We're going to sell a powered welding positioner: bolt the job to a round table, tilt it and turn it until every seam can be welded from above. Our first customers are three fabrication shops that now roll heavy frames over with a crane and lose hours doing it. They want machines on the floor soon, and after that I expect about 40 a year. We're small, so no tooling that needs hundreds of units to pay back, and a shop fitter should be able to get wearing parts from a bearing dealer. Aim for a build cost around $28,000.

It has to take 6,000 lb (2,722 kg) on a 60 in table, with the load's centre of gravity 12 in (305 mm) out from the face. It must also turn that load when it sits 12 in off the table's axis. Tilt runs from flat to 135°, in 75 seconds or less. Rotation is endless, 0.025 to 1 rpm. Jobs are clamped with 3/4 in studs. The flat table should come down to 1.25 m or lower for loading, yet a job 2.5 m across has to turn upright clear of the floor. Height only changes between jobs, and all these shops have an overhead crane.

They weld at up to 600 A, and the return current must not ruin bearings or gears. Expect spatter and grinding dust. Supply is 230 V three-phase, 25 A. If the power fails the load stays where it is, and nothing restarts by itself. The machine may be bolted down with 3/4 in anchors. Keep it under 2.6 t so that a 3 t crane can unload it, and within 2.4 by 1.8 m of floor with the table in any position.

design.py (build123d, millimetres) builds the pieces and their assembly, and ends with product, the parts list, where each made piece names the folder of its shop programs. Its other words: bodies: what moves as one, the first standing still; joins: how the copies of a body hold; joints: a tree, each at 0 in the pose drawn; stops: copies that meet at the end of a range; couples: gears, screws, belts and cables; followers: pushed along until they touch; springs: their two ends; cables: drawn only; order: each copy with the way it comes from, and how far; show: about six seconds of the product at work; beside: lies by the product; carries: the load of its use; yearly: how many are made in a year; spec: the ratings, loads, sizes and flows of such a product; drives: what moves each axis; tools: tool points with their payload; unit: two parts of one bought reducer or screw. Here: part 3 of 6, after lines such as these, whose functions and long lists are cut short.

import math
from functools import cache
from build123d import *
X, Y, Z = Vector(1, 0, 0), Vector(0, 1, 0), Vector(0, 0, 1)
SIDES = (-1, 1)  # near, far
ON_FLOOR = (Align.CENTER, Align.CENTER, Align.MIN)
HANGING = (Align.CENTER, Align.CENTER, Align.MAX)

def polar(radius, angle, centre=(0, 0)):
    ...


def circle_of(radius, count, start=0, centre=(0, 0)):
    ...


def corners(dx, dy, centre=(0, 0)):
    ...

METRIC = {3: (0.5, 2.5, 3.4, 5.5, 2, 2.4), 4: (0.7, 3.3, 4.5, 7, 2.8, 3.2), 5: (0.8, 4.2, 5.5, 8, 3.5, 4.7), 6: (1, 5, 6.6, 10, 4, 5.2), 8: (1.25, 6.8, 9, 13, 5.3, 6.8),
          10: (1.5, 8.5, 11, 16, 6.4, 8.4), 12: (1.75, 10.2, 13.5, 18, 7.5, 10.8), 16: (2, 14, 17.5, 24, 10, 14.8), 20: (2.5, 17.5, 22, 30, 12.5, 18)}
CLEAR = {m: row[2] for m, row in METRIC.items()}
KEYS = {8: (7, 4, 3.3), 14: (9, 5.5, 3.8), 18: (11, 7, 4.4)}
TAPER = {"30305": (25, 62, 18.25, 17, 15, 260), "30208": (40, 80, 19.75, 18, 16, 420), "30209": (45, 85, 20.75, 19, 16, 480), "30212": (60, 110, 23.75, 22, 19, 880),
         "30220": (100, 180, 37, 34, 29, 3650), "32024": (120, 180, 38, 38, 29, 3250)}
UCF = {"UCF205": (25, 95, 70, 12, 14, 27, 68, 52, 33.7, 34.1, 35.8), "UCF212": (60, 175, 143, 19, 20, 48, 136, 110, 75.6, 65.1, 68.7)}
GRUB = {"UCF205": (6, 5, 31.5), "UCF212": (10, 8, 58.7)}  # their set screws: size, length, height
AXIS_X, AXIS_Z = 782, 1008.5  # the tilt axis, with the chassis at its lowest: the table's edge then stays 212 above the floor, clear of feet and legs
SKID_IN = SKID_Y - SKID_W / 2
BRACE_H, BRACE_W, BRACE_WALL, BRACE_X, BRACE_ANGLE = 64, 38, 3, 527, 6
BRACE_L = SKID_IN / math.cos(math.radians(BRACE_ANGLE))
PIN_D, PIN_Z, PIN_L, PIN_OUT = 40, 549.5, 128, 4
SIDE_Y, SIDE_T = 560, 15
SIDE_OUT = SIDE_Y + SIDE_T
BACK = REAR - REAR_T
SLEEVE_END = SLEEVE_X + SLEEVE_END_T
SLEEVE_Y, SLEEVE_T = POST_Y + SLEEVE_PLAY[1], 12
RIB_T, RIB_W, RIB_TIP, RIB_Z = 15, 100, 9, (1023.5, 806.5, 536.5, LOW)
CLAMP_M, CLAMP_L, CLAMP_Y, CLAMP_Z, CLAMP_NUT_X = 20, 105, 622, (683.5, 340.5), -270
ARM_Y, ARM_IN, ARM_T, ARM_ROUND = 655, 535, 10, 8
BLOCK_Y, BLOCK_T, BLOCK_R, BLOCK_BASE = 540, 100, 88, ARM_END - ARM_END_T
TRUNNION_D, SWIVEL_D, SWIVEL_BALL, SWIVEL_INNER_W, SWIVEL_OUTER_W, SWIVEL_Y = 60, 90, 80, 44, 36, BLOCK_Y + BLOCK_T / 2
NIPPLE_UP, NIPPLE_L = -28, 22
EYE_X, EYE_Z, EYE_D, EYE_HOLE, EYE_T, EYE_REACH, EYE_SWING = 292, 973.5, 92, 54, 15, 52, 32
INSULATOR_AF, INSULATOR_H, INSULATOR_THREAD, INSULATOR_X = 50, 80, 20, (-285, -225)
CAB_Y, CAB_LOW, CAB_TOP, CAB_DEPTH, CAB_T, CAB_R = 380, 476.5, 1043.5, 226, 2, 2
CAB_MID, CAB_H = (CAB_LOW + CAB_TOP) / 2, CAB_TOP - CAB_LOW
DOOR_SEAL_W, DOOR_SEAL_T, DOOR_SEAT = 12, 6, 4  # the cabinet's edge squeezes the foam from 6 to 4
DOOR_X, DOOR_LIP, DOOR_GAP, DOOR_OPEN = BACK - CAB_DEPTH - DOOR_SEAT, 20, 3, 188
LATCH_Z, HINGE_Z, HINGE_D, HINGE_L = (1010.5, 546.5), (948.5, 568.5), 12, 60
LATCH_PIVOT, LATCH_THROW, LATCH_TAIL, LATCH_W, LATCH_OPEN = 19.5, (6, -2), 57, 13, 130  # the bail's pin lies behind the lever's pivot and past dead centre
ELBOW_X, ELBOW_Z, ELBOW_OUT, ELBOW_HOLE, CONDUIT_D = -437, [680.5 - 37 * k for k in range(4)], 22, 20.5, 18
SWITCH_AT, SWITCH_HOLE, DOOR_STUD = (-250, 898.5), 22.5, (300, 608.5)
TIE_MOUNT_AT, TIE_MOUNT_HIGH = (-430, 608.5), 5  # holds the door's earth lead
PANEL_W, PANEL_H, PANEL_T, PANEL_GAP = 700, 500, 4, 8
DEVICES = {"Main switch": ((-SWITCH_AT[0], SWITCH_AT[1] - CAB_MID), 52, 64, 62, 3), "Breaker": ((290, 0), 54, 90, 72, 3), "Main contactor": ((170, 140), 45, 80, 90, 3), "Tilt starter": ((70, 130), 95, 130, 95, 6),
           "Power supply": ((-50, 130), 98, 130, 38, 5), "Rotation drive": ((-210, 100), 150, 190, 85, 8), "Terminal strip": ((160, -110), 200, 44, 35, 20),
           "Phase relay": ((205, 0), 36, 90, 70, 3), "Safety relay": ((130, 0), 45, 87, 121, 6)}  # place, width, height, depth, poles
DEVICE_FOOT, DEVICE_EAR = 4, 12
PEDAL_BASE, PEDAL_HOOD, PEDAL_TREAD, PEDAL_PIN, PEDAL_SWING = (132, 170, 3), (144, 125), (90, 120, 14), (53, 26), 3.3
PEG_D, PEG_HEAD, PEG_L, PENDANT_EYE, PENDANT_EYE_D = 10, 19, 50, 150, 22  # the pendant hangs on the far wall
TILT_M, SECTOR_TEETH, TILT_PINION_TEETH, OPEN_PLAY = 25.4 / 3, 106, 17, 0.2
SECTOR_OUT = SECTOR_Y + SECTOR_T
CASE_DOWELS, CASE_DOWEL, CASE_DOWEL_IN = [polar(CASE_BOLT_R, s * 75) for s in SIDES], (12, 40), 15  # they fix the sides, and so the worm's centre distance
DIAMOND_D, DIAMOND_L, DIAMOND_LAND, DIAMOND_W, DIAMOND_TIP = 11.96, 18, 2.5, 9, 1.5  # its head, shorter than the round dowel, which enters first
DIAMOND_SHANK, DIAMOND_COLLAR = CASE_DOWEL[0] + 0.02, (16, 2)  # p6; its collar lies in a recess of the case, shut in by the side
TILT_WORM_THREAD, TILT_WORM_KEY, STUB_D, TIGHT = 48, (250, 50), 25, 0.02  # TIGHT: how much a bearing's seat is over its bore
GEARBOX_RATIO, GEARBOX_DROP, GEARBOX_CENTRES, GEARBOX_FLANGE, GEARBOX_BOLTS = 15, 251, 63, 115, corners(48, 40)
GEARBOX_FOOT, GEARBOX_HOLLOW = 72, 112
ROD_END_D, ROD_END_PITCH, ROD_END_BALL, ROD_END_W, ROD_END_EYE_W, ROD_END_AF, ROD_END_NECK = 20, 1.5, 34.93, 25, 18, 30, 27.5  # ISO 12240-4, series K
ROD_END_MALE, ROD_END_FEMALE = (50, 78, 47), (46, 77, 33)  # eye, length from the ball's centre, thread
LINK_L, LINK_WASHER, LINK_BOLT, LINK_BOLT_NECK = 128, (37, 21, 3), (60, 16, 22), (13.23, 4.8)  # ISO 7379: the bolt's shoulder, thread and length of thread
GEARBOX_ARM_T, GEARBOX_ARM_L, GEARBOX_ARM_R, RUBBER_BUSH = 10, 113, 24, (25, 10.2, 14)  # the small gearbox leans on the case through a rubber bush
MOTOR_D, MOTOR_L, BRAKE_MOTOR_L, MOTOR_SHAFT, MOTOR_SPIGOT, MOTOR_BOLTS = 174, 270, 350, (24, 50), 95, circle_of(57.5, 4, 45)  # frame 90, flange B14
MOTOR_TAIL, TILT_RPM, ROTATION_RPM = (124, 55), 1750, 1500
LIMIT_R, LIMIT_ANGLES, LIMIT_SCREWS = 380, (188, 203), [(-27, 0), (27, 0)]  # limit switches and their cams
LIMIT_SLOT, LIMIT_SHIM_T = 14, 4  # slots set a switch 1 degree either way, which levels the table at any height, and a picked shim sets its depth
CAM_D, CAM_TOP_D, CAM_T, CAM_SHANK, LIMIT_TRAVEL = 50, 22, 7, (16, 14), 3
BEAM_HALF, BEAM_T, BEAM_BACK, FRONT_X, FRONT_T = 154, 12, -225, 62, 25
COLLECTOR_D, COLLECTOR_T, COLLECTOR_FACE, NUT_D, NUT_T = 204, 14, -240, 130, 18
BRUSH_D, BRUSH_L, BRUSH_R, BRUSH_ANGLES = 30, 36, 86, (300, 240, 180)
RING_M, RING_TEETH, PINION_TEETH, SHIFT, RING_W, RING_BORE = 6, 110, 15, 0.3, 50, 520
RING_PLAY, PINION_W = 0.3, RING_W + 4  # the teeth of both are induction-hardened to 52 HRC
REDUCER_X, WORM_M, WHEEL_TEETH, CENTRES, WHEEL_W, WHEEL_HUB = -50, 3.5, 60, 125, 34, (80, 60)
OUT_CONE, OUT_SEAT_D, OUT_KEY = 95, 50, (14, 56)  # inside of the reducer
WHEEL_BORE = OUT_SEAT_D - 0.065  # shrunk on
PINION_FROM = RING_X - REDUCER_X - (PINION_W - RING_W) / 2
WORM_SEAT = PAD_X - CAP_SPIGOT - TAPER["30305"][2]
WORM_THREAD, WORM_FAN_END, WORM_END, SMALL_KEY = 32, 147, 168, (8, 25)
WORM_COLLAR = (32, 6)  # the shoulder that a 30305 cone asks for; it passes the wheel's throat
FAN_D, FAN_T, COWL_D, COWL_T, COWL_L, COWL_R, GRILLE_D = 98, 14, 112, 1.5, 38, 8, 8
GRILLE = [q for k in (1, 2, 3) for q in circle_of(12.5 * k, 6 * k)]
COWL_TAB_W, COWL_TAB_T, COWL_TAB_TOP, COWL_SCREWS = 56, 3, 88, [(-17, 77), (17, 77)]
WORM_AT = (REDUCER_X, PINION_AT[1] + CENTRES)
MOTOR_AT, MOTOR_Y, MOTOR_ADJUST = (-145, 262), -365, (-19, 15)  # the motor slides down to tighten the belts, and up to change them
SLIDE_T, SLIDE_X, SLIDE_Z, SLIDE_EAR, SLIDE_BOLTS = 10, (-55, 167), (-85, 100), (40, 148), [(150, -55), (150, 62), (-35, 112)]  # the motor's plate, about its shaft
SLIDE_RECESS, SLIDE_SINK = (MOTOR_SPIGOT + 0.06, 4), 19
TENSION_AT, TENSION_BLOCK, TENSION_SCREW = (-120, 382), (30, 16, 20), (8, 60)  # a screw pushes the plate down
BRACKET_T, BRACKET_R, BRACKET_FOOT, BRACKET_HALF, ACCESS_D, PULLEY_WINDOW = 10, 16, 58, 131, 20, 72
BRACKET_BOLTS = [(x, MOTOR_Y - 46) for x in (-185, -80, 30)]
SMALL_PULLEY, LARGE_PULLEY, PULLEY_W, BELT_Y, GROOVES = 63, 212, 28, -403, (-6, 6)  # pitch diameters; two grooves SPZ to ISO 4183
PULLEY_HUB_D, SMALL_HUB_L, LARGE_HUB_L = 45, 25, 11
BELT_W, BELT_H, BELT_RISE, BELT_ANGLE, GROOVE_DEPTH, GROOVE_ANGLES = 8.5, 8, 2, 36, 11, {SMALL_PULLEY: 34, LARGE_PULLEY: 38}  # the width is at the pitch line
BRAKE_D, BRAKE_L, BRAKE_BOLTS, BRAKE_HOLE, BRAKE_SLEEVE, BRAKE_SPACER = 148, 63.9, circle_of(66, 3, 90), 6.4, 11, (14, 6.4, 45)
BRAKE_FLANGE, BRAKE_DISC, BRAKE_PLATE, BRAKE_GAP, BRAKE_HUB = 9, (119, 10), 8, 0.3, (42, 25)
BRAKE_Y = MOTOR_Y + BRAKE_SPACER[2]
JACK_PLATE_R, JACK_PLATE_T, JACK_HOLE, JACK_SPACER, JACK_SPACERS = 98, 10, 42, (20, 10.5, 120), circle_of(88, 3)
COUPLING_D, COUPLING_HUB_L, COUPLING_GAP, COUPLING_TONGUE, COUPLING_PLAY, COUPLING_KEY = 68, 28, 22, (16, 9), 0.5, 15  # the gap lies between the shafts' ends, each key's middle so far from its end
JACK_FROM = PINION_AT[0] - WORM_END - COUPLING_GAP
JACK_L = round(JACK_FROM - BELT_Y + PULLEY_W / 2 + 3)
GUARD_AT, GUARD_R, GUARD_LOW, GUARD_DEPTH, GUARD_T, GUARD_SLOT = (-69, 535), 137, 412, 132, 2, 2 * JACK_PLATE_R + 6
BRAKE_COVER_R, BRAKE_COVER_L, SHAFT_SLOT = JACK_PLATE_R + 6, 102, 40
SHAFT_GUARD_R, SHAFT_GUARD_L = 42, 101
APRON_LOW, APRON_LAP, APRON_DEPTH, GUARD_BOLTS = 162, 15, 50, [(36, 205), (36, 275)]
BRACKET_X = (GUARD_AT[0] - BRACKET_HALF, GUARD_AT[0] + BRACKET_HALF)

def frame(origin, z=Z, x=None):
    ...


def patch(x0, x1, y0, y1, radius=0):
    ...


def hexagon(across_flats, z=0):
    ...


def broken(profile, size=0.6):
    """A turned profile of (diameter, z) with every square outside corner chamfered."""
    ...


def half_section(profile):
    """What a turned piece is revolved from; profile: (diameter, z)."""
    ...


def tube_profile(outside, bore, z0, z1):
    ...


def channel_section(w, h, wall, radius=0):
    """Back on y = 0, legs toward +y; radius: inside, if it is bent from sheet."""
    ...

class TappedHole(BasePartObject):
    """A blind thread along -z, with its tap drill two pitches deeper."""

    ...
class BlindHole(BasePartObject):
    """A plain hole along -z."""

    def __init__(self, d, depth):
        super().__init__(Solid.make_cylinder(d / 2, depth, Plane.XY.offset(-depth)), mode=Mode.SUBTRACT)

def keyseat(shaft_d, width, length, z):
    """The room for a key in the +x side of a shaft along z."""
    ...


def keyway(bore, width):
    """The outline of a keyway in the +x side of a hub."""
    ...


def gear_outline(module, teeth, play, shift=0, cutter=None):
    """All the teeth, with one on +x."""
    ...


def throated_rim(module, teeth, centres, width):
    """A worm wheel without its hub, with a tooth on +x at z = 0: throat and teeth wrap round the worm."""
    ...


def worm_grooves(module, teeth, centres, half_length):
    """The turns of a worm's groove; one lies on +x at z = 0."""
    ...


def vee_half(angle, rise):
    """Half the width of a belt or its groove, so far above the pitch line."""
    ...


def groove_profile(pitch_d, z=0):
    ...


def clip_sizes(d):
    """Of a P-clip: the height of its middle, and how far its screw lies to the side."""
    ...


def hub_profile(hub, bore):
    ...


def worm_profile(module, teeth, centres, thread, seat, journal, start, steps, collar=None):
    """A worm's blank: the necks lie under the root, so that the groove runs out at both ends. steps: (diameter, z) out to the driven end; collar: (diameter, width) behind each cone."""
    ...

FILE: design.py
ROTATION_WORM = worm_profile(WORM_M, WHEEL_TEETH, CENTRES, WORM_THREAD, WORM_SEAT, STUB_D, -WORM_FAN_END, [(STUB_D + TIGHT, WORM_END)], WORM_COLLAR)
WORM_KEY_Z = WORM_END - COUPLING_KEY


def make_rotation_worm():
    with BuildPart() as worm:
        revolve(half_section(ROTATION_WORM), Axis.Z)
        for turn in worm_grooves(WORM_M, WHEEL_TEETH, CENTRES, WORM_THREAD):
            add(turn, mode=Mode.SUBTRACT)
        add(keyseat(STUB_D, *SMALL_KEY, WORM_KEY_Z), mode=Mode.SUBTRACT)
    return worm.part


def make_rotation_wheel():
    with BuildPart() as wheel:
        add(throated_rim(WORM_M, WHEEL_TEETH, CENTRES, WHEEL_W))
        Hole(WHEEL_HUB[0] / 2 - 5)
        revolve(half_section(hub_profile(WHEEL_HUB, WHEEL_BORE)), Axis.Z)
        extrude(keyway(OUT_SEAT_D, OUT_KEY[0]), WHEEL_HUB[1], both=True, mode=Mode.SUBTRACT)
    return wheel.part


PINION_D, PINION_TO, OUT_TAIL = RING_M * (PINION_TEETH + 2 + 2 * SHIFT), PINION_FROM + PINION_W, 1 - TAPER["30209"][3] - WHEEL_HUB[1] / 2
OUT_STEM = broken([(0, PINION_FROM + 5), (60 + TIGHT, PINION_FROM + 5), (60 + TIGHT, WHEEL_HUB[1] / 2), (OUT_SEAT_D, WHEEL_HUB[1] / 2), (OUT_SEAT_D, 0.5 - WHEEL_HUB[1] / 2), (45, 0.5 - WHEEL_HUB[1] / 2), (45, OUT_TAIL), (0, OUT_TAIL)])


def make_pinion_shaft():
    with BuildPart() as shaft:
        revolve(half_section(OUT_STEM), Axis.Z)
        extrude(Pos(0, 0, PINION_FROM) * gear_outline(RING_M, PINION_TEETH, OPEN_PLAY, SHIFT), PINION_W, dir=Z)
        add(keyseat(OUT_SEAT_D, *OUT_KEY, 0), mode=Mode.SUBTRACT)
        with Locations(frame((0, 0, OUT_TAIL), -Z)):
            TappedHole(12, 24)
    return shaft.part


SPACER = tube_profile(74, 60.2, WHEEL_HUB[1] / 2, OUT_CONE)


def make_wheel_spacer():
    with BuildPart() as spacer:
        revolve(half_section(SPACER), Axis.Z)
    return spacer.part


def make_end_washer():
    with BuildPart() as washer:
        Cylinder(52 / 2, 6, align=ON_FLOOR)
        Hole(CLEAR[12] / 2)
    return washer.part


def make_fan_cowl():
    """Its inlet face lies on z = 0; no finger passes the grille."""
    with BuildPart() as cowl:
        with BuildSketch(Plane.XZ):
            add(channel_section(COWL_D, COWL_L, COWL_T, COWL_R) & patch(GRILLE_D / 2, COWL_D, -1, COWL_L))
        revolve(axis=Axis.Z)
        with Locations(*GRILLE):
            Hole(GRILLE_D / 2)
    return cowl.part


def make_cowl_tab():
    with BuildPart() as tab:
        extrude(patch(-COWL_TAB_W / 2, COWL_TAB_W / 2, 0, COWL_TAB_TOP, 4), COWL_TAB_T)
        Hole(COWL_D / 2)
        with Locations(*COWL_SCREWS):
            Hole(CLEAR[6] / 2)
    return tab.part


JACK_KEYS = (COUPLING_KEY, JACK_FROM - BELT_Y - 1, JACK_FROM - BRAKE_Y - BRAKE_FLANGE - BRAKE_HUB[1] / 2)  # coupling, pulley, brake


def make_jack_shaft():
    with BuildPart() as shaft:
        Cylinder(STUB_D / 2, JACK_L, align=ON_FLOOR)
        chamfer(shaft.edges().filter_by(GeomType.CIRCLE), 0.6)
        add([keyseat(STUB_D, *SMALL_KEY, z) for z in JACK_KEYS], mode=Mode.SUBTRACT)
    return shaft.part


PULLEY_SCREW = frame((0, PULLEY_HUB_D / 2, -(PULLEY_W + LARGE_HUB_L) / 2), Y)


def pulley_profile(pitch_d, shaft_d, hub_l):
    rim, bore, back = pitch_d + 2 * BELT_RISE, shaft_d + 0.04, -PULLEY_W / 2 - hub_l
    return broken([(rim, PULLEY_W / 2), (rim, -PULLEY_W / 2), (PULLEY_HUB_D, -PULLEY_W / 2), (PULLEY_HUB_D, back), (bore, back), (bore, PULLEY_W / 2)])


SMALL_BLANK, LARGE_BLANK = pulley_profile(SMALL_PULLEY, MOTOR_SHAFT[0], SMALL_HUB_L), pulley_profile(LARGE_PULLEY, STUB_D, LARGE_HUB_L)
PULLEY_HOLES, PULLEY_HOLE_D = circle_of(56, 6, 30), 40


def make_motor_pulley():
    with BuildPart() as pulley:
        revolve(half_section(SMALL_BLANK), Axis.Z)
        for z in GROOVES:
            revolve(half_section(groove_profile(SMALL_PULLEY, z)), Axis.Z, mode=Mode.SUBTRACT)
        extrude(keyway(MOTOR_SHAFT[0], 8), PULLEY_W + SMALL_HUB_L, both=True, mode=Mode.SUBTRACT)
        with Locations(PULLEY_SCREW):
            BlindHole(6, PULLEY_HUB_D / 2)
    return pulley.part


def make_reducer_pulley():
    with BuildPart() as pulley:
        revolve(half_section(LARGE_BLANK), Axis.Z)
        for z in GROOVES:
            revolve(half_section(groove_profile(LARGE_PULLEY, z)), Axis.Z, mode=Mode.SUBTRACT)
        extrude(keyway(STUB_D, 8), PULLEY_W + LARGE_HUB_L, both=True, mode=Mode.SUBTRACT)
        with Locations(PULLEY_SCREW):
            BlindHole(6, PULLEY_HUB_D / 2)
        with Locations(*PULLEY_HOLES):
            Hole(PULLEY_HOLE_D / 2)
    return pulley.part


JACK_BOLTS = corners(UCF["UCF205"][2] / 2, UCF["UCF205"][2] / 2)
SLIDE_HOLES, BRAKE_HOLES, JACK_HOLES = ([(centre[0] + x, centre[1] + z) for x, z in places] for centre, places in ((MOTOR_AT, SLIDE_BOLTS), (WORM_AT, BRAKE_BOLTS), (WORM_AT, JACK_BOLTS + JACK_SPACERS)))
SLIDE_TRAVEL, SLIDE_MIDDLE = MOTOR_ADJUST[1] - MOTOR_ADJUST[0], sum(MOTOR_ADJUST) / 2


def make_jack_plate():
    """Carries the jack shaft's second bearing, on three spacers round the brake."""
    with BuildPart() as plate:
        Cylinder(JACK_PLATE_R, JACK_PLATE_T, align=ON_FLOOR)
        Hole(JACK_HOLE / 2)
        with Locations(*JACK_BOLTS):
            Hole(10 / 2)
        with Locations(*JACK_SPACERS):
            Hole(CLEAR[10] / 2)
    return plate.part


def slide_face():
    """About the motor's shaft."""
    with BuildSketch() as sketch:
        add(patch(*SLIDE_X, *SLIDE_Z, 8))
        add(patch(SLIDE_X[0], SLIDE_X[0] + SLIDE_EAR[0], 0, SLIDE_EAR[1], 8))
        Circle(72)
        Circle(PULLEY_HUB_D / 2 + 5, mode=Mode.SUBTRACT)
        with Locations(*[(x, z - SLIDE_MIDDLE) for x, z in SLIDE_BOLTS]):
            SlotCenterToCenter(SLIDE_TRAVEL, CLEAR[10], rotation=90, mode=Mode.SUBTRACT)
    return sketch.sketch


def make_motor_slide():
    """The motor's flange lies on z = 0."""
    with BuildPart() as slide:
        extrude(slide_face(), SLIDE_T)
        with Locations(frame((0, 0, 0), -Z)):
            BlindHole(*SLIDE_RECESS)
        with Locations(*[(*q, SLIDE_T) for q in MOTOR_BOLTS]):
            CounterSinkHole(CLEAR[8] / 2, SLIDE_SINK / 2, SLIDE_T, 90)
    return slide.part


TENSION_HIGH = 7  # the screw's axis above the bracket


def make_tension_block():
    """Its screw runs along z; the bracket lies toward -y."""
    wide, high, long = TENSION_BLOCK
    with BuildPart() as block:
        extrude(patch(-wide / 2, wide / 2, -TENSION_HIGH, high - TENSION_HIGH), long)
        Hole(TENSION_SCREW[0] / 2)
    return block.part


def bracket_face():
    """The upright part, which also closes the belt guard from behind."""
    with BuildSketch() as sketch:
        add(patch(*BRACKET_X, BEAM_HALF + BRACKET_R + BRACKET_T, GUARD_AT[1]))
        with Locations(GUARD_AT):
            Circle(BRACKET_HALF)
        with Locations((MOTOR_AT[0], MOTOR_AT[1] + SLIDE_MIDDLE)):
            SlotCenterToCenter(SLIDE_TRAVEL, PULLEY_WINDOW, rotation=90, mode=Mode.SUBTRACT)
        with Locations(WORM_AT):
            Circle(JACK_HOLE / 2, mode=Mode.SUBTRACT)
    return sketch.sketch


def make_motor_bracket():
    """The motor's side lies on z = 0; the foot is bent toward +z."""
    with BuildPart() as bracket:
        extrude(bracket_face(), BRACKET_T)
        foot = Pos(BEAM_HALF + 200, 0) * channel_section(400, BRACKET_FOOT, BRACKET_T, BRACKET_R) & patch(0, BEAM_HALF + BRACKET_R + BRACKET_T, -1, BRACKET_FOOT)
        extrude(Plane.YZ.offset(BRACKET_X[0]) * foot, BRACKET_X[1] - BRACKET_X[0], dir=X)
        with Locations(*JACK_HOLES, *SLIDE_HOLES):
            Hole(10 / 2)
        with Locations(*BRAKE_HOLES):
            Hole(6 / 2)
        with Locations(*GUARD_BOLTS):
            Hole(ACCESS_D / 2)  # a socket reaches the guard's bolts through these
        with Locations(*[frame((x, BEAM_HALF, MOTOR_Y - y), -Y) for x, y in BRACKET_BOLTS]):
            BlindHole(CLEAR[10], BRACKET_T)
    return bracket.part


def guard_outline(radius, high=GUARD_AT[1]):
    """About the middle of a guard's round top, which lies so high on the cradle."""
    with BuildSketch() as sketch:
        Circle(radius)
        split(bisect_by=Plane.ZX)
        add(patch(-radius, radius, GUARD_LOW - high, 0))
    return sketch.sketch


def make_guard_face():
    with BuildPart() as face:
        extrude(guard_outline(GUARD_R), GUARD_T)
    return face.part


def make_guard_back():
    x, y = WORM_AT[0] - GUARD_AT[0], WORM_AT[1] - GUARD_AT[1]
    with BuildPart() as back:
        with BuildSketch():
            add(guard_outline(GUARD_R))
            with Locations((x, y - 100)):
                SlotCenterToCenter(200, GUARD_SLOT, rotation=90, mode=Mode.SUBTRACT)  # drops over the brake and its spacers
        extrude(amount=GUARD_T)
    return back.part


def make_guard_band():
    with BuildPart() as band:
        extrude(guard_outline(GUARD_R) - guard_outline(GUARD_R - GUARD_T), GUARD_DEPTH - 2 * GUARD_T)
    return band.part


def make_brake_cover():
    """Open below, for the brake's cable and its heat."""
    with BuildPart() as cover:
        extrude(guard_outline(BRAKE_COVER_R, WORM_AT[1]) - guard_outline(BRAKE_COVER_R - GUARD_T, WORM_AT[1]), BRAKE_COVER_L)
    return cover.part


def make_brake_cover_end():
    with BuildPart() as end:
        with BuildSketch():
            add(guard_outline(BRAKE_COVER_R, WORM_AT[1]))
            with Locations((0, -100)):
                SlotCenterToCenter(200, SHAFT_SLOT, rotation=90, mode=Mode.SUBTRACT)  # drops over the jack shaft
        extrude(amount=GUARD_T)
    return end.part


def make_shaft_guard():
    """Covers the jack shaft and its coupling."""
    with BuildPart() as guard:
        extrude(guard_outline(SHAFT_GUARD_R, WORM_AT[1]) - guard_outline(SHAFT_GUARD_R - GUARD_T, WORM_AT[1]), SHAFT_GUARD_L)
    return guard.part


APRON_H = GUARD_LOW + APRON_LAP - APRON_LOW
APRON_HOLES = [(GUARD_AT[0] - x, z - APRON_LOW) for x, z in GUARD_BOLTS]


def make_guard_apron():
    """Covers the belt below the round top; its web lies on z = 0."""
    with BuildPart() as apron:
        extrude(Plane.XZ * channel_section(2 * (GUARD_R - GUARD_T), APRON_DEPTH, GUARD_T, CAB_R), APRON_H, dir=Y)
        with Locations(*APRON_HOLES):
            Hole(CLEAR[8] / 2)
    return apron.part


# Bought parts

@cache
def make_bolt(m, length):
    with BuildPart() as bolt:
        extrude(hexagon(METRIC[m][3]), METRIC[m][4])
        Cone(METRIC[m][3] / 2 + 1.7 * METRIC[m][4], METRIC[m][3] / 2, METRIC[m][4], align=ON_FLOOR, mode=Mode.INTERSECT)
        Cylinder(m / 2, length, align=HANGING)
        chamfer(bolt.edges().group_by(Axis.Z)[0], 0.6)
    return bolt.part


@cache
def make_nut(m):
    with BuildPart() as nut:
        extrude(hexagon(METRIC[m][3]), METRIC[m][5])
        Cone(METRIC[m][3] / 2 + 1.7 * METRIC[m][5], METRIC[m][3] / 2, METRIC[m][5], align=ON_FLOOR, mode=Mode.INTERSECT)
        Hole(m / 2)
    return nut.part


@cache
def make_screw(head, m, length):
    """head: cap (ISO 4762), button (ISO 7380), pan (ISO 7045), sunk (ISO 10642) or set (ISO 4026)."""
    tops = {"cap": [(0, m), (1.5 * m, m), (1.5 * m, 0), (m, 0)], "button": [(0, 0.55 * m), (0.9 * m, 0.55 * m), (1.9 * m, 0.15 * m), (1.9 * m, 0), (m, 0)],
            "pan": [(0, 0.78 * m), (1.2 * m, 0.78 * m), (1.9 * m, 0.35 * m), (1.9 * m, 0), (m, 0)], "sunk": [(0, 0), (2.24 * m, 0), (m, -0.62 * m)], "set": [(0, 0), (m, 0)]}[head]
    with BuildPart() as screw:
        revolve(half_section([*tops, (m, 0.5 - length), (m - 1, -length), (0, -length)]), Axis.Z)
        extrude(hexagon({"cap": 0.83, "set": 0.5}.get(head, 0.62) * m, tops[0][1]), -0.4 * m, mode=Mode.SUBTRACT)
    return screw.part


@cache
def make_sleeve(outside, bore, length):
    with BuildPart() as sleeve:
        Cylinder(outside / 2, length, align=ON_FLOOR)
        if bore:
            Hole(bore / 2)
    return sleeve.part


def make_diamond_pin():
    """Its collar and round shank lie under z = 0; the head bears on two lands, toward +x and -x."""
    land = math.sqrt(DIAMOND_D ** 2 - DIAMOND_LAND ** 2) / 2
    with BuildPart() as pin:
        revolve(half_section([(0, DIAMOND_L), (DIAMOND_D - 2 * DIAMOND_TIP, DIAMOND_L), (DIAMOND_D, DIAMOND_L - 2 * DIAMOND_TIP), (DIAMOND_D, 0), (0, 0)]), Axis.Z)
        with BuildSketch():
            Polygon((0, DIAMOND_W / 2), (-land, DIAMOND_LAND / 2), (-DIAMOND_D, 0), (-land, -DIAMOND_LAND / 2), (0, -DIAMOND_W / 2), (land, -DIAMOND_LAND / 2), (DIAMOND_D, 0), (land, DIAMOND_LAND / 2), align=None)
        extrude(amount=DIAMOND_L, mode=Mode.INTERSECT)
        Cylinder(DIAMOND_COLLAR[0] / 2, DIAMOND_COLLAR[1], align=HANGING)
        Cylinder(DIAMOND_SHANK / 2, CASE_DOWEL_IN, align=HANGING)
        chamfer(pin.edges().group_by(Axis.Z)[0], 1)
    return pin.part


def make_clamp_screw():
    with BuildPart() as screw:
        revolve(half_section([(0, 0), (CLAMP_M, 0), (CLAMP_M, 5 - CLAMP_L), (15, 5 - CLAMP_L), (15, -CLAMP_L), (0, -CLAMP_L)]), Axis.Z)
        extrude(patch(-11, 11, -11, 11, 2), 20)
    return screw.part

@cache
def make_key(width, length):
    """Along y, on the floor of its seat."""
    with BuildPart() as key:
        with BuildSketch():
            SlotOverall(length, width, rotation=90)
        extrude(amount=KEYS[width][0])
    return key.part


def raceway(size):
    bore, outside, _, _, cup, _ = TAPER[size]
    small = outside - 0.36 * (outside - bore)
    return small, small + 0.5 * cup


@cache
def make_cup(size):
    """Its back lies on z = 0."""
    _, outside, _, _, cup, _ = TAPER[size]
    small, large = raceway(size)
    with BuildPart() as ring:
        revolve(half_section([(small, 0), (outside - 2, 0), (outside, 1), (outside, cup), (large, cup)]), Axis.Z)
    return ring.part


@cache
def make_cone(size):
    """With its rollers, which are drawn as one ring; its back lies at the bearing's full width."""
    bore, outside, wide, cone, cup, _ = TAPER[size]
    small, _ = raceway(size)
    low, high, rib = wide - cone, 0.85 * wide, bore + 0.42 * (outside - bore)
    rollers = lambda z: (small + 0.5 * z - 0.08, z)
    with BuildPart() as ring:
        revolve(half_section([(bore, low), (bore + 0.25 * (outside - bore), low), (bore + 0.25 * (outside - bore), low + 2), rollers(low + 2), rollers(high), (rib, high), (rib, wide), (bore + 2, wide), (bore, wide - 1)]), Axis.Z)
    return ring.part


def make_swivel_race():
    with BuildPart() as race:
        revolve(half_section(tube_profile(SWIVEL_D, TRUNNION_D, -SWIVEL_OUTER_W / 2, SWIVEL_OUTER_W / 2)), Axis.Z)
        Sphere(SWIVEL_BALL / 2 + 0.04, mode=Mode.SUBTRACT)
    return race.part


def make_swivel_ball():
    with BuildPart() as ball:
        Sphere(SWIVEL_BALL / 2)
        Cylinder(SWIVEL_BALL, SWIVEL_INNER_W, mode=Mode.INTERSECT)
        Hole(TRUNNION_D / 2)
    return ball.part


@cache
def make_seal(shaft, outside, wide):
    """The air side lies on z = 0."""
    step = (outside - shaft) / 4
    with BuildPart() as seal:
        revolve(half_section([(outside, 0), (outside, wide), (outside - step, wide), (outside - step, 0.3 * wide), (shaft + 1.6 * step, 0.3 * wide), (shaft + 1.6 * step, 0.95 * wide), (shaft + 0.5 * step, 0.95 * wide), (shaft, 0.72 * wide), (shaft + 0.8 * step, 0)]), Axis.Z)
    return seal.part


@cache
def make_flange_housing(size):
    _, side, spacing, hole, flange, high, hub, insert, ring, _, _ = UCF[size]
    with BuildPart() as housing:
        extrude(patch(-side / 2, side / 2, -side / 2, side / 2, (side - spacing) / 2), flange)
        Cone(hub / 2, 0.46 * hub, high, align=ON_FLOOR)
        Hole(ring / 2 + 0.05)
        with Locations((0, 0, high)):
            BlindHole(insert - 8, 4)
        with GridLocations(spacing, spacing, 2, 2):
            Hole(hole / 2)
    return housing.part


def grub_places(size, radius=None):
    return [Rot(0, 0, turn) * frame((radius or UCF[size][0] / 2 + GRUB[size][1], 0, GRUB[size][2]), X) for turn in (120, 240)]


@cache
def make_flange_ring(size):
    bore, *_, ring, long, high = UCF[size]
    with BuildPart() as insert:
        revolve(half_section(tube_profile(ring, bore, high - long, high)), Axis.Z)
        with Locations(*grub_places(size, ring / 2)):
            BlindHole(GRUB[size][0], ring / 2)
    return insert.part


MOTOR_BOX = (98, 134, -108)  # terminal box: size, top above the axis, middle along the motor


def make_motor(length, finned):
    """The flange lies on z = 0, the terminal box faces +y."""
    size, top, middle = MOTOR_BOX
    with BuildPart() as motor:
        waist = MOTOR_D - 20 * finned - 4
        revolve(half_section([(0, 3), (MOTOR_SPIGOT, 3), (MOTOR_SPIGOT, 0), (140, 0), (140, -24), (MOTOR_D, -34), (MOTOR_D, -50), (waist, -50), (waist, -213), (MOTOR_D, -213), (MOTOR_D, 16 - length), (MOTOR_D - 9, 5 - length), (MOTOR_D - 30, -length), (0, -length)]), Axis.Z)
        if finned:
            with Locations((0, 0, -131.5)):
                with PolarLocations(MOTOR_D / 2 - 7, 24):
                    Box(13, 3.5, 163)
        else:
            with Locations((0, 0, -length)):
                Cylinder(MOTOR_TAIL[0] / 2, MOTOR_TAIL[1], align=HANGING)  # the brush gear's cover
        with Locations((0, top, middle)):
            Box(size, top - 60, size, align=(Align.CENTER, Align.MAX, Align.CENTER))
        revolve(half_section([(0, 3), (MOTOR_SHAFT[0] + 0.1, 3), (MOTOR_SHAFT[0] + 0.1, -58), (86, -58), (86, -202), (MOTOR_SHAFT[0] + 0.1, -202), (MOTOR_SHAFT[0] + 0.1, -232), (122, -232), (122, -250), (0, -250)]), Axis.Z, mode=Mode.SUBTRACT)
        with Locations(*MOTOR_BOLTS):
            BlindHole(8, 16)
    return motor.part


@cache
def make_rotor():
    """With its key, and the brake disc or commutator at the tail."""
    d, long = MOTOR_SHAFT
    with BuildPart() as rotor:
        revolve(half_section([(0, long), (d - 2, long), (d, long - 1), (d, -60), (84, -60), (84, -200), (d, -200), (d, -234), (118, -234), (118, -248), (0, -248)]), Axis.Z)
        with Locations((d / 2 + 3, 0, long / 2 + 2)):
            Box(7, 8, 40, align=(Align.MAX, Align.CENTER, Align.CENTER))
    return rotor.part


def make_brake_body():
    """Flange, armature plate and coil body, on three sleeves; the flange lies on z = 0 and the leads leave at -y."""
    plate = BRAKE_FLANGE + BRAKE_DISC[1]
    with BuildPart() as body:
        for z0, z1 in ((0, BRAKE_FLANGE), (plate, plate + BRAKE_PLATE), (plate + BRAKE_PLATE + BRAKE_GAP, BRAKE_L)):
            revolve(half_section(tube_profile(BRAKE_D, BRAKE_HUB[0] + 1, z0, z1)), Axis.Z)
        with Locations(*BRAKE_BOLTS):
            Cylinder(BRAKE_SLEEVE / 2, BRAKE_L, align=ON_FLOOR)
            Hole(BRAKE_HOLE / 2)
    return body.part


def make_brake_disc():
    with BuildPart() as disc:
        with Locations((0, 0, BRAKE_FLANGE)):
            for d, long in (BRAKE_DISC, BRAKE_HUB):
                Cylinder(d / 2, long, align=ON_FLOOR)
        Hole(STUB_D / 2)
        extrude(keyway(STUB_D, 8), BRAKE_L, mode=Mode.SUBTRACT)
    return disc.part


COUPLING_SCREW = frame((STUB_D / 2, 0, -COUPLING_KEY), X)


def make_coupling_hub():
    """The shaft ends on z = 0; the tongue runs along y."""
    with BuildPart() as hub:
        revolve(half_section(tube_profile(COUPLING_D, STUB_D - 1, -COUPLING_HUB_L, 0)), Axis.Z)
        extrude(patch(-COUPLING_TONGUE[0] / 2, COUPLING_TONGUE[0] / 2, 2 - COUPLING_D / 2, COUPLING_D / 2 - 2), COUPLING_TONGUE[1])
        Hole(STUB_D / 2 + 0.015)
        extrude(keyway(STUB_D, 8), -COUPLING_HUB_L, mode=Mode.SUBTRACT)
        with Locations(COUPLING_SCREW):
            Cylinder(8 / 2, COUPLING_D, align=ON_FLOOR, mode=Mode.SUBTRACT)
    return hub.part


def make_coupling_disc():
    """Its two slots cross."""
    wide, deep = COUPLING_TONGUE
    with BuildPart() as disc:
        Cylinder(COUPLING_D / 2, COUPLING_GAP - 2 * COUPLING_PLAY)
        for s, turn in zip(SIDES, (0, 90)):
            with Locations(Pos(0, 0, s * (COUPLING_GAP / 2 - COUPLING_PLAY)) * Rot(0, 0, turn)):
                Box(wide + 0.05, COUPLING_D + 2, 2 * deep, mode=Mode.SUBTRACT)
    return disc.part


def make_rod_end(female):
    """The ball's bore runs along y, the shank along -z."""
    eye, long, threaded = ROD_END_FEMALE if female else ROD_END_MALE
    d, pitch, throat = ROD_END_D, ROD_END_PITCH, -(ROD_END_BALL + eye) / 4
    with BuildPart() as end:
        Cylinder(eye / 2, ROD_END_EYE_W, rotation=(90, 0, 0))
        fillet(end.edges().filter_by(GeomType.CIRCLE), 0.15 * ROD_END_EYE_W)
        if female:
            revolve(half_section([(0, throat), (ROD_END_NECK, throat), (ROD_END_NECK, -long), (0, -long)]), Axis.Z)
            extrude(hexagon(ROD_END_AF, -long), 10)
            with Locations(frame((0, 0, -long), -Z)):
                BlindHole(d, threaded)
        else:
            revolve(half_section([(0, throat), (1.16 * d, throat), (1.12 * d, -eye / 2 - pitch), (d, threaded - long), (d, pitch - long), (d - 1.4 * pitch, -long), (0, -long)]), Axis.Z)
        with Locations(*[frame(Y * s * ROD_END_EYE_W / 2, Y) for s in SIDES]):
            Cylinder(0.35 * ROD_END_BALL + 0.15 * eye, 0.1 * ROD_END_EYE_W, mode=Mode.SUBTRACT)
        Sphere(ROD_END_BALL / 2 + 0.03, mode=Mode.SUBTRACT)
    return end.part


def make_rod_end_ball():
    with BuildPart() as ball:
        Sphere(ROD_END_BALL / 2)
        Box(ROD_END_BALL, ROD_END_W, ROD_END_BALL, mode=Mode.INTERSECT)
        Cylinder(ROD_END_D / 2, ROD_END_W, rotation=(90, 0, 0), mode=Mode.SUBTRACT)
    return ball.part


def make_link_bolt():
    """The end of its shoulder lies on z = 0."""
    (long, m, threaded), (neck, neck_l), d = LINK_BOLT, LINK_BOLT_NECK, ROD_END_D
    with BuildPart() as bolt:
        revolve(half_section([(0, long + 14), (27.6, long + 14), (30, long + 12.8), (30, long), (0.94 * d, long), (0.94 * d, long - 2), (d, long - 2), (d, 0.6), (d - 1.2, 0),
                              (neck, 0), (neck, -neck_l), (m, -neck_l), (m, 1.2 - threaded), (m - 2.4, -threaded), (0, -threaded)]), Axis.Z)
        extrude(hexagon(10, long + 14), -8.8, mode=Mode.SUBTRACT)
    return bolt.part


def make_rubber_bush():
    """Its two steel sleeves and the rubber between them are drawn as one."""
    outside, bore, long = RUBBER_BUSH
    with BuildPart() as bush:
        Cylinder(outside / 2, GEARBOX_ARM_T)
        Cylinder(16 / 2, long)
        Hole(bore / 2)
    return bush.part


def make_earth_brush():
    """Its lead is tamped into its back."""
    with BuildPart() as brush:
        revolve(half_section(broken([(BRUSH_D, BRUSH_L), (BRUSH_D, 0), (0, 0), (0, BRUSH_L - 20), (14, BRUSH_L - 20), (14, BRUSH_L)], 1)), Axis.Z)
    return brush.part


def make_insulator():
    with BuildPart() as insulator:
        revolve(half_section([(0, 0), (36, 0), (INSULATOR_AF - 2, 30), (INSULATOR_AF - 2, INSULATOR_H - 30), (36, INSULATOR_H), (0, INSULATOR_H)]), Axis.Z)
        extrude(hexagon(INSULATOR_AF, INSULATOR_H / 2), 10, both=True)
        with Locations(frame((0, 0, 0), -Z), Pos(0, 0, INSULATOR_H)):
            BlindHole(10, INSULATOR_THREAD)
    return insulator.part


GEARBOX_INPUT = frame((GEARBOX_CENTRES, -GEARBOX_FLANGE, 0), Y, X)  # on the motor's face
GEARBOX_COLLAR = (56, 25, 16)  # the input's bearing: diameter, distance from that face, width


def make_gearbox_case():
    """Size 63 worm gearbox: the hollow output runs along z, the foot faces -x."""
    with BuildPart() as case:
        Cylinder(64, 103)
        extrude(patch(-GEARBOX_FOOT, -30, -60, 60), 51.5, both=True)
        with Locations(GEARBOX_INPUT):
            Cylinder(70, 10, align=ON_FLOOR)
            Cylinder(37, GEARBOX_FLANGE + 70, align=ON_FLOOR)
            with Locations(Rot(180, 0, 0)):
                BlindHole(MOTOR_SPIGOT, 4)
                BlindHole(36.1, GEARBOX_FLANGE + 60)
                with Locations((0, 0, 0.05 - GEARBOX_COLLAR[1])):
                    BlindHole(GEARBOX_COLLAR[0] + 0.1, GEARBOX_COLLAR[2] + 0.1)
                with Locations(*MOTOR_BOLTS):
                    BlindHole(CLEAR[8], 10)
        Cylinder(47, 30, mode=Mode.SUBTRACT)
        Hole(40.1 / 2)
        with Locations(*[frame((-GEARBOX_FOOT, y, z), -X) for y, z in GEARBOX_BOLTS]):
            BlindHole(8, 18)
    return case.part


def make_gearbox_input():
    with BuildPart() as worm:
        revolve(half_section([(36, 5), (36, GEARBOX_FLANGE + 58), (0, GEARBOX_FLANGE + 58), (0, MOTOR_SHAFT[1] + 2), (MOTOR_SHAFT[0], MOTOR_SHAFT[1] + 2), (MOTOR_SHAFT[0], 5)]), Axis.Z)
        revolve(half_section(tube_profile(GEARBOX_COLLAR[0], 34, GEARBOX_COLLAR[1], GEARBOX_COLLAR[1] + GEARBOX_COLLAR[2])), Axis.Z)
        extrude(keyway(MOTOR_SHAFT[0], 8), MOTOR_SHAFT[1] + 2, mode=Mode.SUBTRACT)
    return worm.part


def make_gearbox_output():
    with BuildPart() as wheel:
        Cylinder(40 / 2, GEARBOX_HOLLOW)
        Cylinder(44.5, 28)
        Hole(STUB_D / 2)
        extrude(keyway(STUB_D, 8), 60, both=True, mode=Mode.SUBTRACT)
    return wheel.part


def make_belt():
    """The motor's pulley is at the origin, the large one along +x."""
    span, r1, r2 = math.dist(MOTOR_AT, WORM_AT), SMALL_PULLEY / 2, LARGE_PULLEY / 2
    leave = 90 + math.degrees(math.asin((r2 - r1) / span))
    small, large = (lambda a: polar(r1, a)), (lambda a: polar(r2, a, (span, 0)))
    top, low = (vee_half(BELT_ANGLE, rise) for rise in (BELT_RISE, BELT_RISE - BELT_H))
    with BuildPart() as belt:
        with BuildLine() as pitch_line:
            Line(small(leave), large(leave))
            ThreePointArc(large(leave), large(0), large(-leave))
            Line(large(-leave), small(-leave))
            ThreePointArc(small(-leave), small(180), small(leave))
        with BuildSketch(Plane(origin=small(leave), x_dir=polar(1, leave), z_dir=polar(1, leave - 90))):
            Polygon((BELT_RISE, -top), (BELT_RISE, top), (BELT_RISE - BELT_H, low), (BELT_RISE - BELT_H, -low), align=None)
        sweep(path=pitch_line.wire())
    return belt.part


FAN_SCREW = Rot(0, 0, 22.5) * frame(((STUB_D + TIGHT) / 2, 0, 8), X)  # where its set screw's tip bears


def make_fan():
    with BuildPart() as fan:
        Cylinder(40 / 2, FAN_T, align=ON_FLOOR)
        Cylinder(FAN_D / 2, 2, align=ON_FLOOR)
        with PolarLocations(FAN_D / 4 + 8, 8):
            Box(FAN_D / 2 - 17, 2, FAN_T, align=ON_FLOOR)
        Hole(STUB_D / 2 + 0.03)
        with Locations(FAN_SCREW):
            Cylinder(5 / 2, 16, mode=Mode.SUBTRACT)
    return fan.part


NUT_LOCK = Rot(0, 0, 45) * frame((100 / 2, 0, NUT_T / 2), X)  # where the locking screw's tip bears on the thread


def make_spindle_nut():
    with BuildPart() as nut:
        revolve(half_section(tube_profile(NUT_D, 100, 0, NUT_T)), Axis.Z)
        with PolarLocations(NUT_D / 2, 4):
            Box(10, 12, 3 * NUT_T, mode=Mode.SUBTRACT)
        with Locations(NUT_LOCK):
            Cylinder(8 / 2, NUT_D - 100 + 2, mode=Mode.SUBTRACT)
    return nut.part


def make_grease_nipple():
    with BuildPart() as nipple:
        extrude(hexagon(11), NIPPLE_L - 8)
        revolve(half_section([(0, -5.5), (8, -5.5), (8, NIPPLE_L - 8), (5, NIPPLE_L - 5.5), (5, NIPPLE_L - 4), (6.5, NIPPLE_L - 2.5), (4, NIPPLE_L), (0, NIPPLE_L)]), Axis.Z)
        Hole(2 / 2)
    return nipple.part


def make_oil_plug():
    with BuildPart() as plug:
        revolve(half_section([(0, 3), (21, 3), (21, 0), (16, 0), (16, -12), (0, -12)]), Axis.Z)
        extrude(hexagon(17, 3), 6)
    return plug.part


def make_breather():
    with BuildPart() as plug:
        add(make_oil_plug())
        revolve(half_section([(0, 18), (12, 18), (15, 16), (15, 11), (9, 11), (9, 8), (0, 8)]), Axis.Z)
    return plug.part


def make_clip(d):
    """The cable runs along y; band and rubber lining are drawn as one."""
    middle, aside = clip_sizes(d)
    with BuildPart() as clip:
        extrude(patch(0, aside + 7.5, -7.5, 7.5), CLIP_FOOT)
        with Locations(frame((0, 0, middle), Y)):
            Cylinder(middle - 0.1, 17.4)
            Cylinder(d / 2 + 0.1, 17.4, mode=Mode.SUBTRACT)
        with Locations((aside, 0)):
            Hole(6.4 / 2)
    return clip.part


CLIP_FOOT = 2.2
LIMIT_REACH = SIDE_Y - LIMIT_SHIM_T - SECTOR_OUT - CAM_T + LIMIT_TRAVEL  # from the switch's foot to the plunger's tip


def make_limit_switch():
    with BuildPart() as switch:
        extrude(patch(-40, 40, -20, 20, 4), 6)
        extrude(patch(-15, 15, -20, 20, 3), 44)
        Cylinder(22 / 2, 56, align=ON_FLOOR)
        revolve(half_section([(0, 56), (12.1, 56), (12.1, 44), (16, 44), (16, 36), (0, 36)]), Axis.Z, mode=Mode.SUBTRACT)
        with BuildSketch():
            with Locations(*LIMIT_SCREWS):
                SlotCenterToCenter(LIMIT_SLOT, CLEAR[5])
        extrude(amount=6, mode=Mode.SUBTRACT)
    return switch.part


def make_limit_plunger():
    with BuildPart() as plunger:
        revolve(half_section([(0, 41), (15.8, 41), (15.8, 44), (12, 44), (12, LIMIT_REACH - 6), (0, LIMIT_REACH - 6)]), Axis.Z)
        with Locations((0, 0, LIMIT_REACH - 6)):
            Sphere(6)
    return plunger.part


def make_elbow():
    """Its M20 thread points to -z, its outlet to +x."""
    with BuildPart() as elbow:
        Cylinder(20 / 2, 10, align=HANGING)
        extrude(hexagon(27), 5)
        Cylinder(14, ELBOW_OUT, align=ON_FLOOR)
        with Locations((0, 0, ELBOW_OUT)):
            Sphere(14.5)
        outlet = Plane(origin=(0, 0, ELBOW_OUT), x_dir=Y, z_dir=X)
        with Locations(outlet):
            Cylinder(13, 40, align=ON_FLOOR)
        extrude(outlet * hexagon(29, 22), 14)
        with Locations((0, 0, ELBOW_OUT)):
            BlindHole(15, ELBOW_OUT + 10)
            Sphere(10, mode=Mode.SUBTRACT)
        with Locations(outlet):
            Cylinder(CONDUIT_D / 2 + 0.3, 40, align=ON_FLOOR, mode=Mode.SUBTRACT)
    return elbow.part


def make_gland():
    with BuildPart() as gland:
        revolve(half_section([(0, -8), (25, -8), (25, 23), (21, 27), (0, 27)]), Axis.Z)
        for z, high in ((0, 6.5), (11, 11)):
            extrude(hexagon(29, z), high)
        Hole(17.2 / 2)
    return gland.part


@cache
def make_locknut(d, across_flats, high=3.5):
    with BuildPart() as nut:
        extrude(hexagon(across_flats), high)
        Hole(d / 2)
    return nut.part


LATCH_STEP = DOOR_GAP + CAB_T  # the door's lip stands so far above the wall
BAIL_WIRE, BAIL_HIGH, LEVER_NOSE, LEVER_T = 2.5, LATCH_STEP + 4.25, 5.5, 1
BAIL_AT, LEVER_AT = (LATCH_PIVOT + LATCH_THROW[0], BAIL_HIGH), (LATCH_PIVOT, BAIL_HIGH - LATCH_THROW[1])
BAIL_PIN, LEVER_PIN = (frame((x, 0, z), Y) for x, z in (BAIL_AT, LEVER_AT))
LEVER_TOP = LEVER_AT[1] + LEVER_NOSE


def make_latch():
    """The keeper is at the origin; the base lies toward +x on the wall, with the lever's rivet and a rest for its tail."""
    x, z = LEVER_AT
    with BuildPart() as latch:
        extrude(patch(x - 5, LATCH_TAIL - 6, -9, 9, 2), 2)
        with BuildSketch(Plane.XZ):
            add(patch(x - 4, x + 4, 0, z))
            with Locations(LEVER_AT):
                Circle(4)
            add(patch(x + 20, x + 24, 0, LEVER_TOP - LEVER_T))
        extrude(amount=LATCH_W / 2 - LEVER_T - 0.2, both=True)
        with Locations(LEVER_PIN):
            Cylinder(3 / 2, LATCH_W)
    return latch.part


def make_latch_lever():
    x, z = LEVER_AT
    with BuildPart() as lever:
        with BuildSketch(Plane.XZ):
            with Locations(LEVER_AT):
                Circle(LEVER_NOSE)
            Polygon((x, z - LEVER_NOSE), (x + 9, z - LEVER_NOSE), (LATCH_TAIL, LEVER_TOP - LEVER_T), (LATCH_TAIL, LEVER_TOP), (x, LEVER_TOP), align=None)
        extrude(amount=LATCH_W / 2, both=True)
        with BuildSketch(Plane.XZ):
            add(patch(0, LATCH_TAIL, 0, LEVER_TOP - LEVER_T))
            add(patch(0, x, 0, LEVER_TOP))
        extrude(amount=LATCH_W / 2 - LEVER_T, both=True, mode=Mode.SUBTRACT)
        for place, d in ((LEVER_PIN, 3.1), (BAIL_PIN, BAIL_WIRE)):
            with Locations(place):
                Cylinder(d / 2, LATCH_W, mode=Mode.SUBTRACT)
    return lever.part


def make_latch_bail():
    inside = LATCH_W / 2 + 1
    with BuildPart() as bail:
        loop = patch(-BAIL_WIRE, 60, -inside - BAIL_WIRE, inside + BAIL_WIRE, 3.5) - patch(0, 60, -inside, inside, 1)
        extrude(Pos(0, 0, BAIL_HIGH - BAIL_WIRE / 2) * (loop & patch(-3, BAIL_AT[0] + 1.5, -12, 12)), BAIL_WIRE)
        with Locations(BAIL_PIN * Pos(0, 0, inside - 0.5), BAIL_PIN * Pos(0, 0, 0.5 - inside)):
            Cylinder(BAIL_WIRE / 2 - 0.05, 3)
    return bail.part


def make_latch_keeper():
    with BuildPart() as keeper:
        extrude(patch(-6, 7, -6.5, 6.5), 2)
        extrude(patch(0.3, 3.3, -6.5, 6.5), 7)
    return keeper.part


HINGE_CAP, HINGE_PIN_D = 5, 7


def make_hinge_half(pin):
    """Its flag lies toward +x, on the wall if the pin stands in it and on the door's lip if not."""
    seat, barrel = -HINGE_D / 2 + (0 if pin else LATCH_STEP), HINGE_L / 2 - HINGE_CAP
    with BuildPart() as half:
        Cylinder(HINGE_D / 2, barrel, align=ON_FLOOR)
        extrude(patch(0, 20, -seat, -seat - 3), barrel - 1)
        Hole(HINGE_PIN_D / 2 + 0.05)
        if pin:
            with Locations((0, 0, barrel)):
                Cone(HINGE_D / 2, 2, HINGE_CAP, align=ON_FLOOR)
    return half.part


def make_hinge_pin():
    """It is drawn out upward, under the hood, to take the door off."""
    barrel = HINGE_L / 2 - HINGE_CAP
    with BuildPart() as pin:
        revolve(half_section([(0, 2 - barrel), (HINGE_PIN_D, 2 - barrel), (HINGE_PIN_D, barrel), (HINGE_D, barrel), (4, HINGE_L / 2), (0, HINGE_L / 2)]), Axis.Z)
    return pin.part


def make_main_switch():
    """Its rod reaches into the handle on the door, which opens only when the switch is off."""
    with BuildPart() as switch:
        add(make_device("Main switch"))
        Box(6, 6, CAB_DEPTH + DOOR_SEAT - PANEL_GAP - PANEL_T + 2, align=ON_FLOOR)
    return switch.part


def make_tie_mount():
    """Sticks on z = 0; its tie holds a lead that runs along x."""
    with BuildPart() as mount:
        Box(20, 20, 2, align=ON_FLOOR)
        Box(5, 9, TIE_MOUNT_HIGH + 4, align=ON_FLOOR)
        with Locations(frame((0, 0, TIE_MOUNT_HIGH), X)):
            Cylinder(2.1, 5, mode=Mode.SUBTRACT)
    return mount.part


def make_door_seal():
    x, y = CAB_Y + 1, CAB_H / 2 + 1
    with BuildPart() as seal:
        extrude(patch(-x, x, -y, y) - patch(DOOR_SEAL_W - x, x - DOOR_SEAL_W, DOOR_SEAL_W - y, y - DOOR_SEAL_W), DOOR_SEAL_T)
    return seal.part


def make_switch_handle():
    with BuildPart() as handle:
        extrude(patch(-32, 32, -32, 32, 6), 10)
        extrude(patch(-6, 6, -28, 28, 4), 22)
        Cylinder(22 / 2, 9, align=HANGING)
        with Locations((0, 0, 6)):
            BlindHole(11, 15)
    return handle.part


def make_device(name):
    """A unit on the panel: its body, two ears, and a row of terminals above and below."""
    _, wide, high, deep, poles = DEVICES[name]
    with BuildPart() as device:
        extrude(patch(-12, 12, -high / 2 - DEVICE_EAR, high / 2 + DEVICE_EAR, 2), DEVICE_FOOT)
        Box(wide, high, 0.7 * deep, align=ON_FLOOR)
        Box(wide, high - 28, deep, align=ON_FLOOR)
        with Locations((0, 0, 0.7 * deep)):
            with GridLocations((wide - 6) / poles, high - 14, poles, 2):
                BlindHole(6, 4)
        with GridLocations(1, high + DEVICE_EAR, 1, 2):
            Hole(CLEAR[4] / 2)
    return device.part


def make_pendant():
    """Stop button, tilt up and down, rotation each way, reset, and the speed knob; its back lies on z = 0."""
    with BuildPart() as pendant:
        extrude(patch(-40, 40, -130, 130, 10), 62)
        with Locations((0, 95, 62)):
            Cylinder(11, 14, align=ON_FLOOR)
            with Locations((0, 0, 14)):
                Cylinder(20, 12, align=ON_FLOOR)
        with Locations((0, 10, 62)):
            with GridLocations(36, 44, 2, 2):
                Cylinder(12, 8, align=ON_FLOOR)
        with Locations((0, -43, 62)):
            Cylinder(10, 4, align=ON_FLOOR)
        with Locations((0, -80, 62)):
            Cone(18, 14, 18, align=ON_FLOOR)
        with Locations(frame((0, -130, 31), -Y)):
            Cylinder(12, 24, align=ON_FLOOR)
        extrude(Pos(0, 0, 25) * patch(-19, 19, 110, PENDANT_EYE + 19, 15), 14)
        with Locations((0, PENDANT_EYE)):
            Hole(PENDANT_EYE_D / 2)
    return pendant.part


def make_pendant_peg():
    with BuildPart() as peg:
        revolve(half_section([(0, PEG_L), (PEG_HEAD, PEG_L), (PEG_HEAD, PEG_L - 7), (PEG_D, PEG_L - 7), (PEG_D, 0), (0, 0)]), Axis.Z)
    return peg.part


PEDAL_HINGE = frame((0, *PEDAL_PIN), X)


def make_pedal_hood():
    """The foot switch's base and its hood, which is open to the foot, toward -y, and at the back."""
    wide, long, thick = PEDAL_BASE
    with BuildPart() as base:
        extrude(patch(-wide / 2, wide / 2, -long / 2, long / 2, 6), thick)
        extrude(Plane.XZ * Pos(0, PEDAL_HOOD[1]) * Rot(0, 0, 180) * channel_section(wide, PEDAL_HOOD[1], thick, 15), PEDAL_HOOD[0] / 2, both=True)
        extrude(patch(-41, 41, -55, 57), PEDAL_PIN[1] - 3)
        extrude(patch(-37, 37, PEDAL_PIN[0] - 3.5, PEDAL_PIN[0] + 3.5), PEDAL_PIN[1] + 3)
        with Locations(PEDAL_HINGE):
            Cylinder(4 / 2, PEDAL_TREAD[0] - 1)
        with Locations(frame((0, 55, 12), Y)):
            Cylinder(9, 20, align=ON_FLOOR)
    return base.part


def make_pedal():
    wide, long, high = PEDAL_TREAD
    low = PEDAL_PIN[1] - high / 2
    with BuildPart() as pedal:
        extrude(Pos(0, 0, low) * patch(-wide / 2, wide / 2, -long / 2, long / 2, 5), high)
        extrude(Pos(0, 0, low) * patch(2.5 - wide / 2, wide / 2 - 2.5, 2.5 - long / 2, long), high - 3, mode=Mode.SUBTRACT)
        with Locations(PEDAL_HINGE):
            Cylinder(4.2 / 2, wide, mode=Mode.SUBTRACT)
    return pedal.part


def make_plug():
    with BuildPart() as plug:
        revolve(half_section([(0, 0), (26, 0), (34, 25), (64, 45), (64, 100), (56, 100), (56, 140), (50, 140), (50, 104), (0, 104)]), Axis.Z)
        with Locations(*[(*q, 104) for q in circle_of(13, 4)]):
            Cylinder(3, 32, align=ON_FLOOR)
    return plug.part


def make_cable_lug():
    with BuildPart() as lug:
        extrude(patch(-15, 15, -15, 32, 4), 4)
        with Locations(frame((0, 28, 16), Y)):
            Cylinder(16, 34, align=ON_FLOOR)
            Cylinder(14.5, 34, align=ON_FLOOR, mode=Mode.SUBTRACT)
        Hole(13 / 2)
    return lug.part


def make_stud():
    with BuildPart() as stud:
        Cylinder(20 / 2, 85, align=HANGING)
        chamfer(stud.edges().filter_by(GeomType.CIRCLE), 0.6)
    return stud.part


# Places

FLIP = Rot(180, 0, 0)


def wall(side, inner, thickness, x=0, z=0):
    """An upright plate that runs along the machine."""
    return frame((x, inner + thickness if side > 0 else -inner, z), -Y, X)


def level(side, inner, width, z):
    return Pos(0, inner if side > 0 else -inner - width, z)


def crosswise(side, x, thickness):
    return frame((x if side > 0 else x + thickness, side * SIDE_OUT, 0), X * side, Y * side)


def outward(side, x, y, z, way=X):
    return frame((x, side * y, z), Y * side, way)


def rib_place(side, way, z):
    return frame((way * SLEEVE_END, side * SIDE_OUT, z + RIB_T * (way * side < 0)), Z * way * side, X * way)


def slant(angle):
    x, z = polar(1, angle)
    return Vector(x, 0, z)


def on_slope(side, point, inner, width, angle):
    return frame((point[0], inner if side > 0 else -inner - width, point[1]), slant(angle + 90), slant(angle))


def brace_place(side):
    c, s = polar(1, BRACE_ANGLE)
    return frame((BRACE_X - BRACE_L * s / 2, side * SKID_IN / 2, BRACE_H / 2), (-s, -side * c, 0), (c, -side * s, 0))


def eye_place(side):
    c, s = polar(1, EYE_SWING)
    way = Vector(s, side * c, 0)
    return frame(Vector(EYE_X + EYE_T / 2, side * ARM_Y, EYE_Z) + way * EYE_REACH, (-c, side * s, 0), way)


def key_place(shaft_d, width, z):
    return frame((shaft_d / 2 - KEYS[width][1], 0, z), X, Y)


def key_top(shaft_d, width):
    return shaft_d / 2 - KEYS[width][1] + KEYS[width][0]


BLOCKS = [frame((AXIS_X, s * (BLOCK_Y + BLOCK_T / 2), AXIS_Z), -Y, slant(-45)) for s in SIDES]
TRUNNIONS = [outward(s, AXIS_X, 0, AXIS_Z, -Z) for s in SIDES]
PINS = [outward(s, 0, SLEEVE_Y + SLEEVE_T + PIN_OUT, PIN_Z) for s in SIDES]
CLAMPS = [(s * CLAMP_Y, z) for s in SIDES for z in CLAMP_Z]
CABINET = frame((BACK, 0, CAB_MID), -X, -Y)
PANEL = CABINET * Pos(0, 0, CAB_T + PANEL_GAP + PANEL_T)
SWITCH = frame((DOOR_X, *SWITCH_AT), -X, Y)
LATCHES = [frame((DOOR_X + 8, -CAB_Y, z), -Y, X) for z in LATCH_Z]
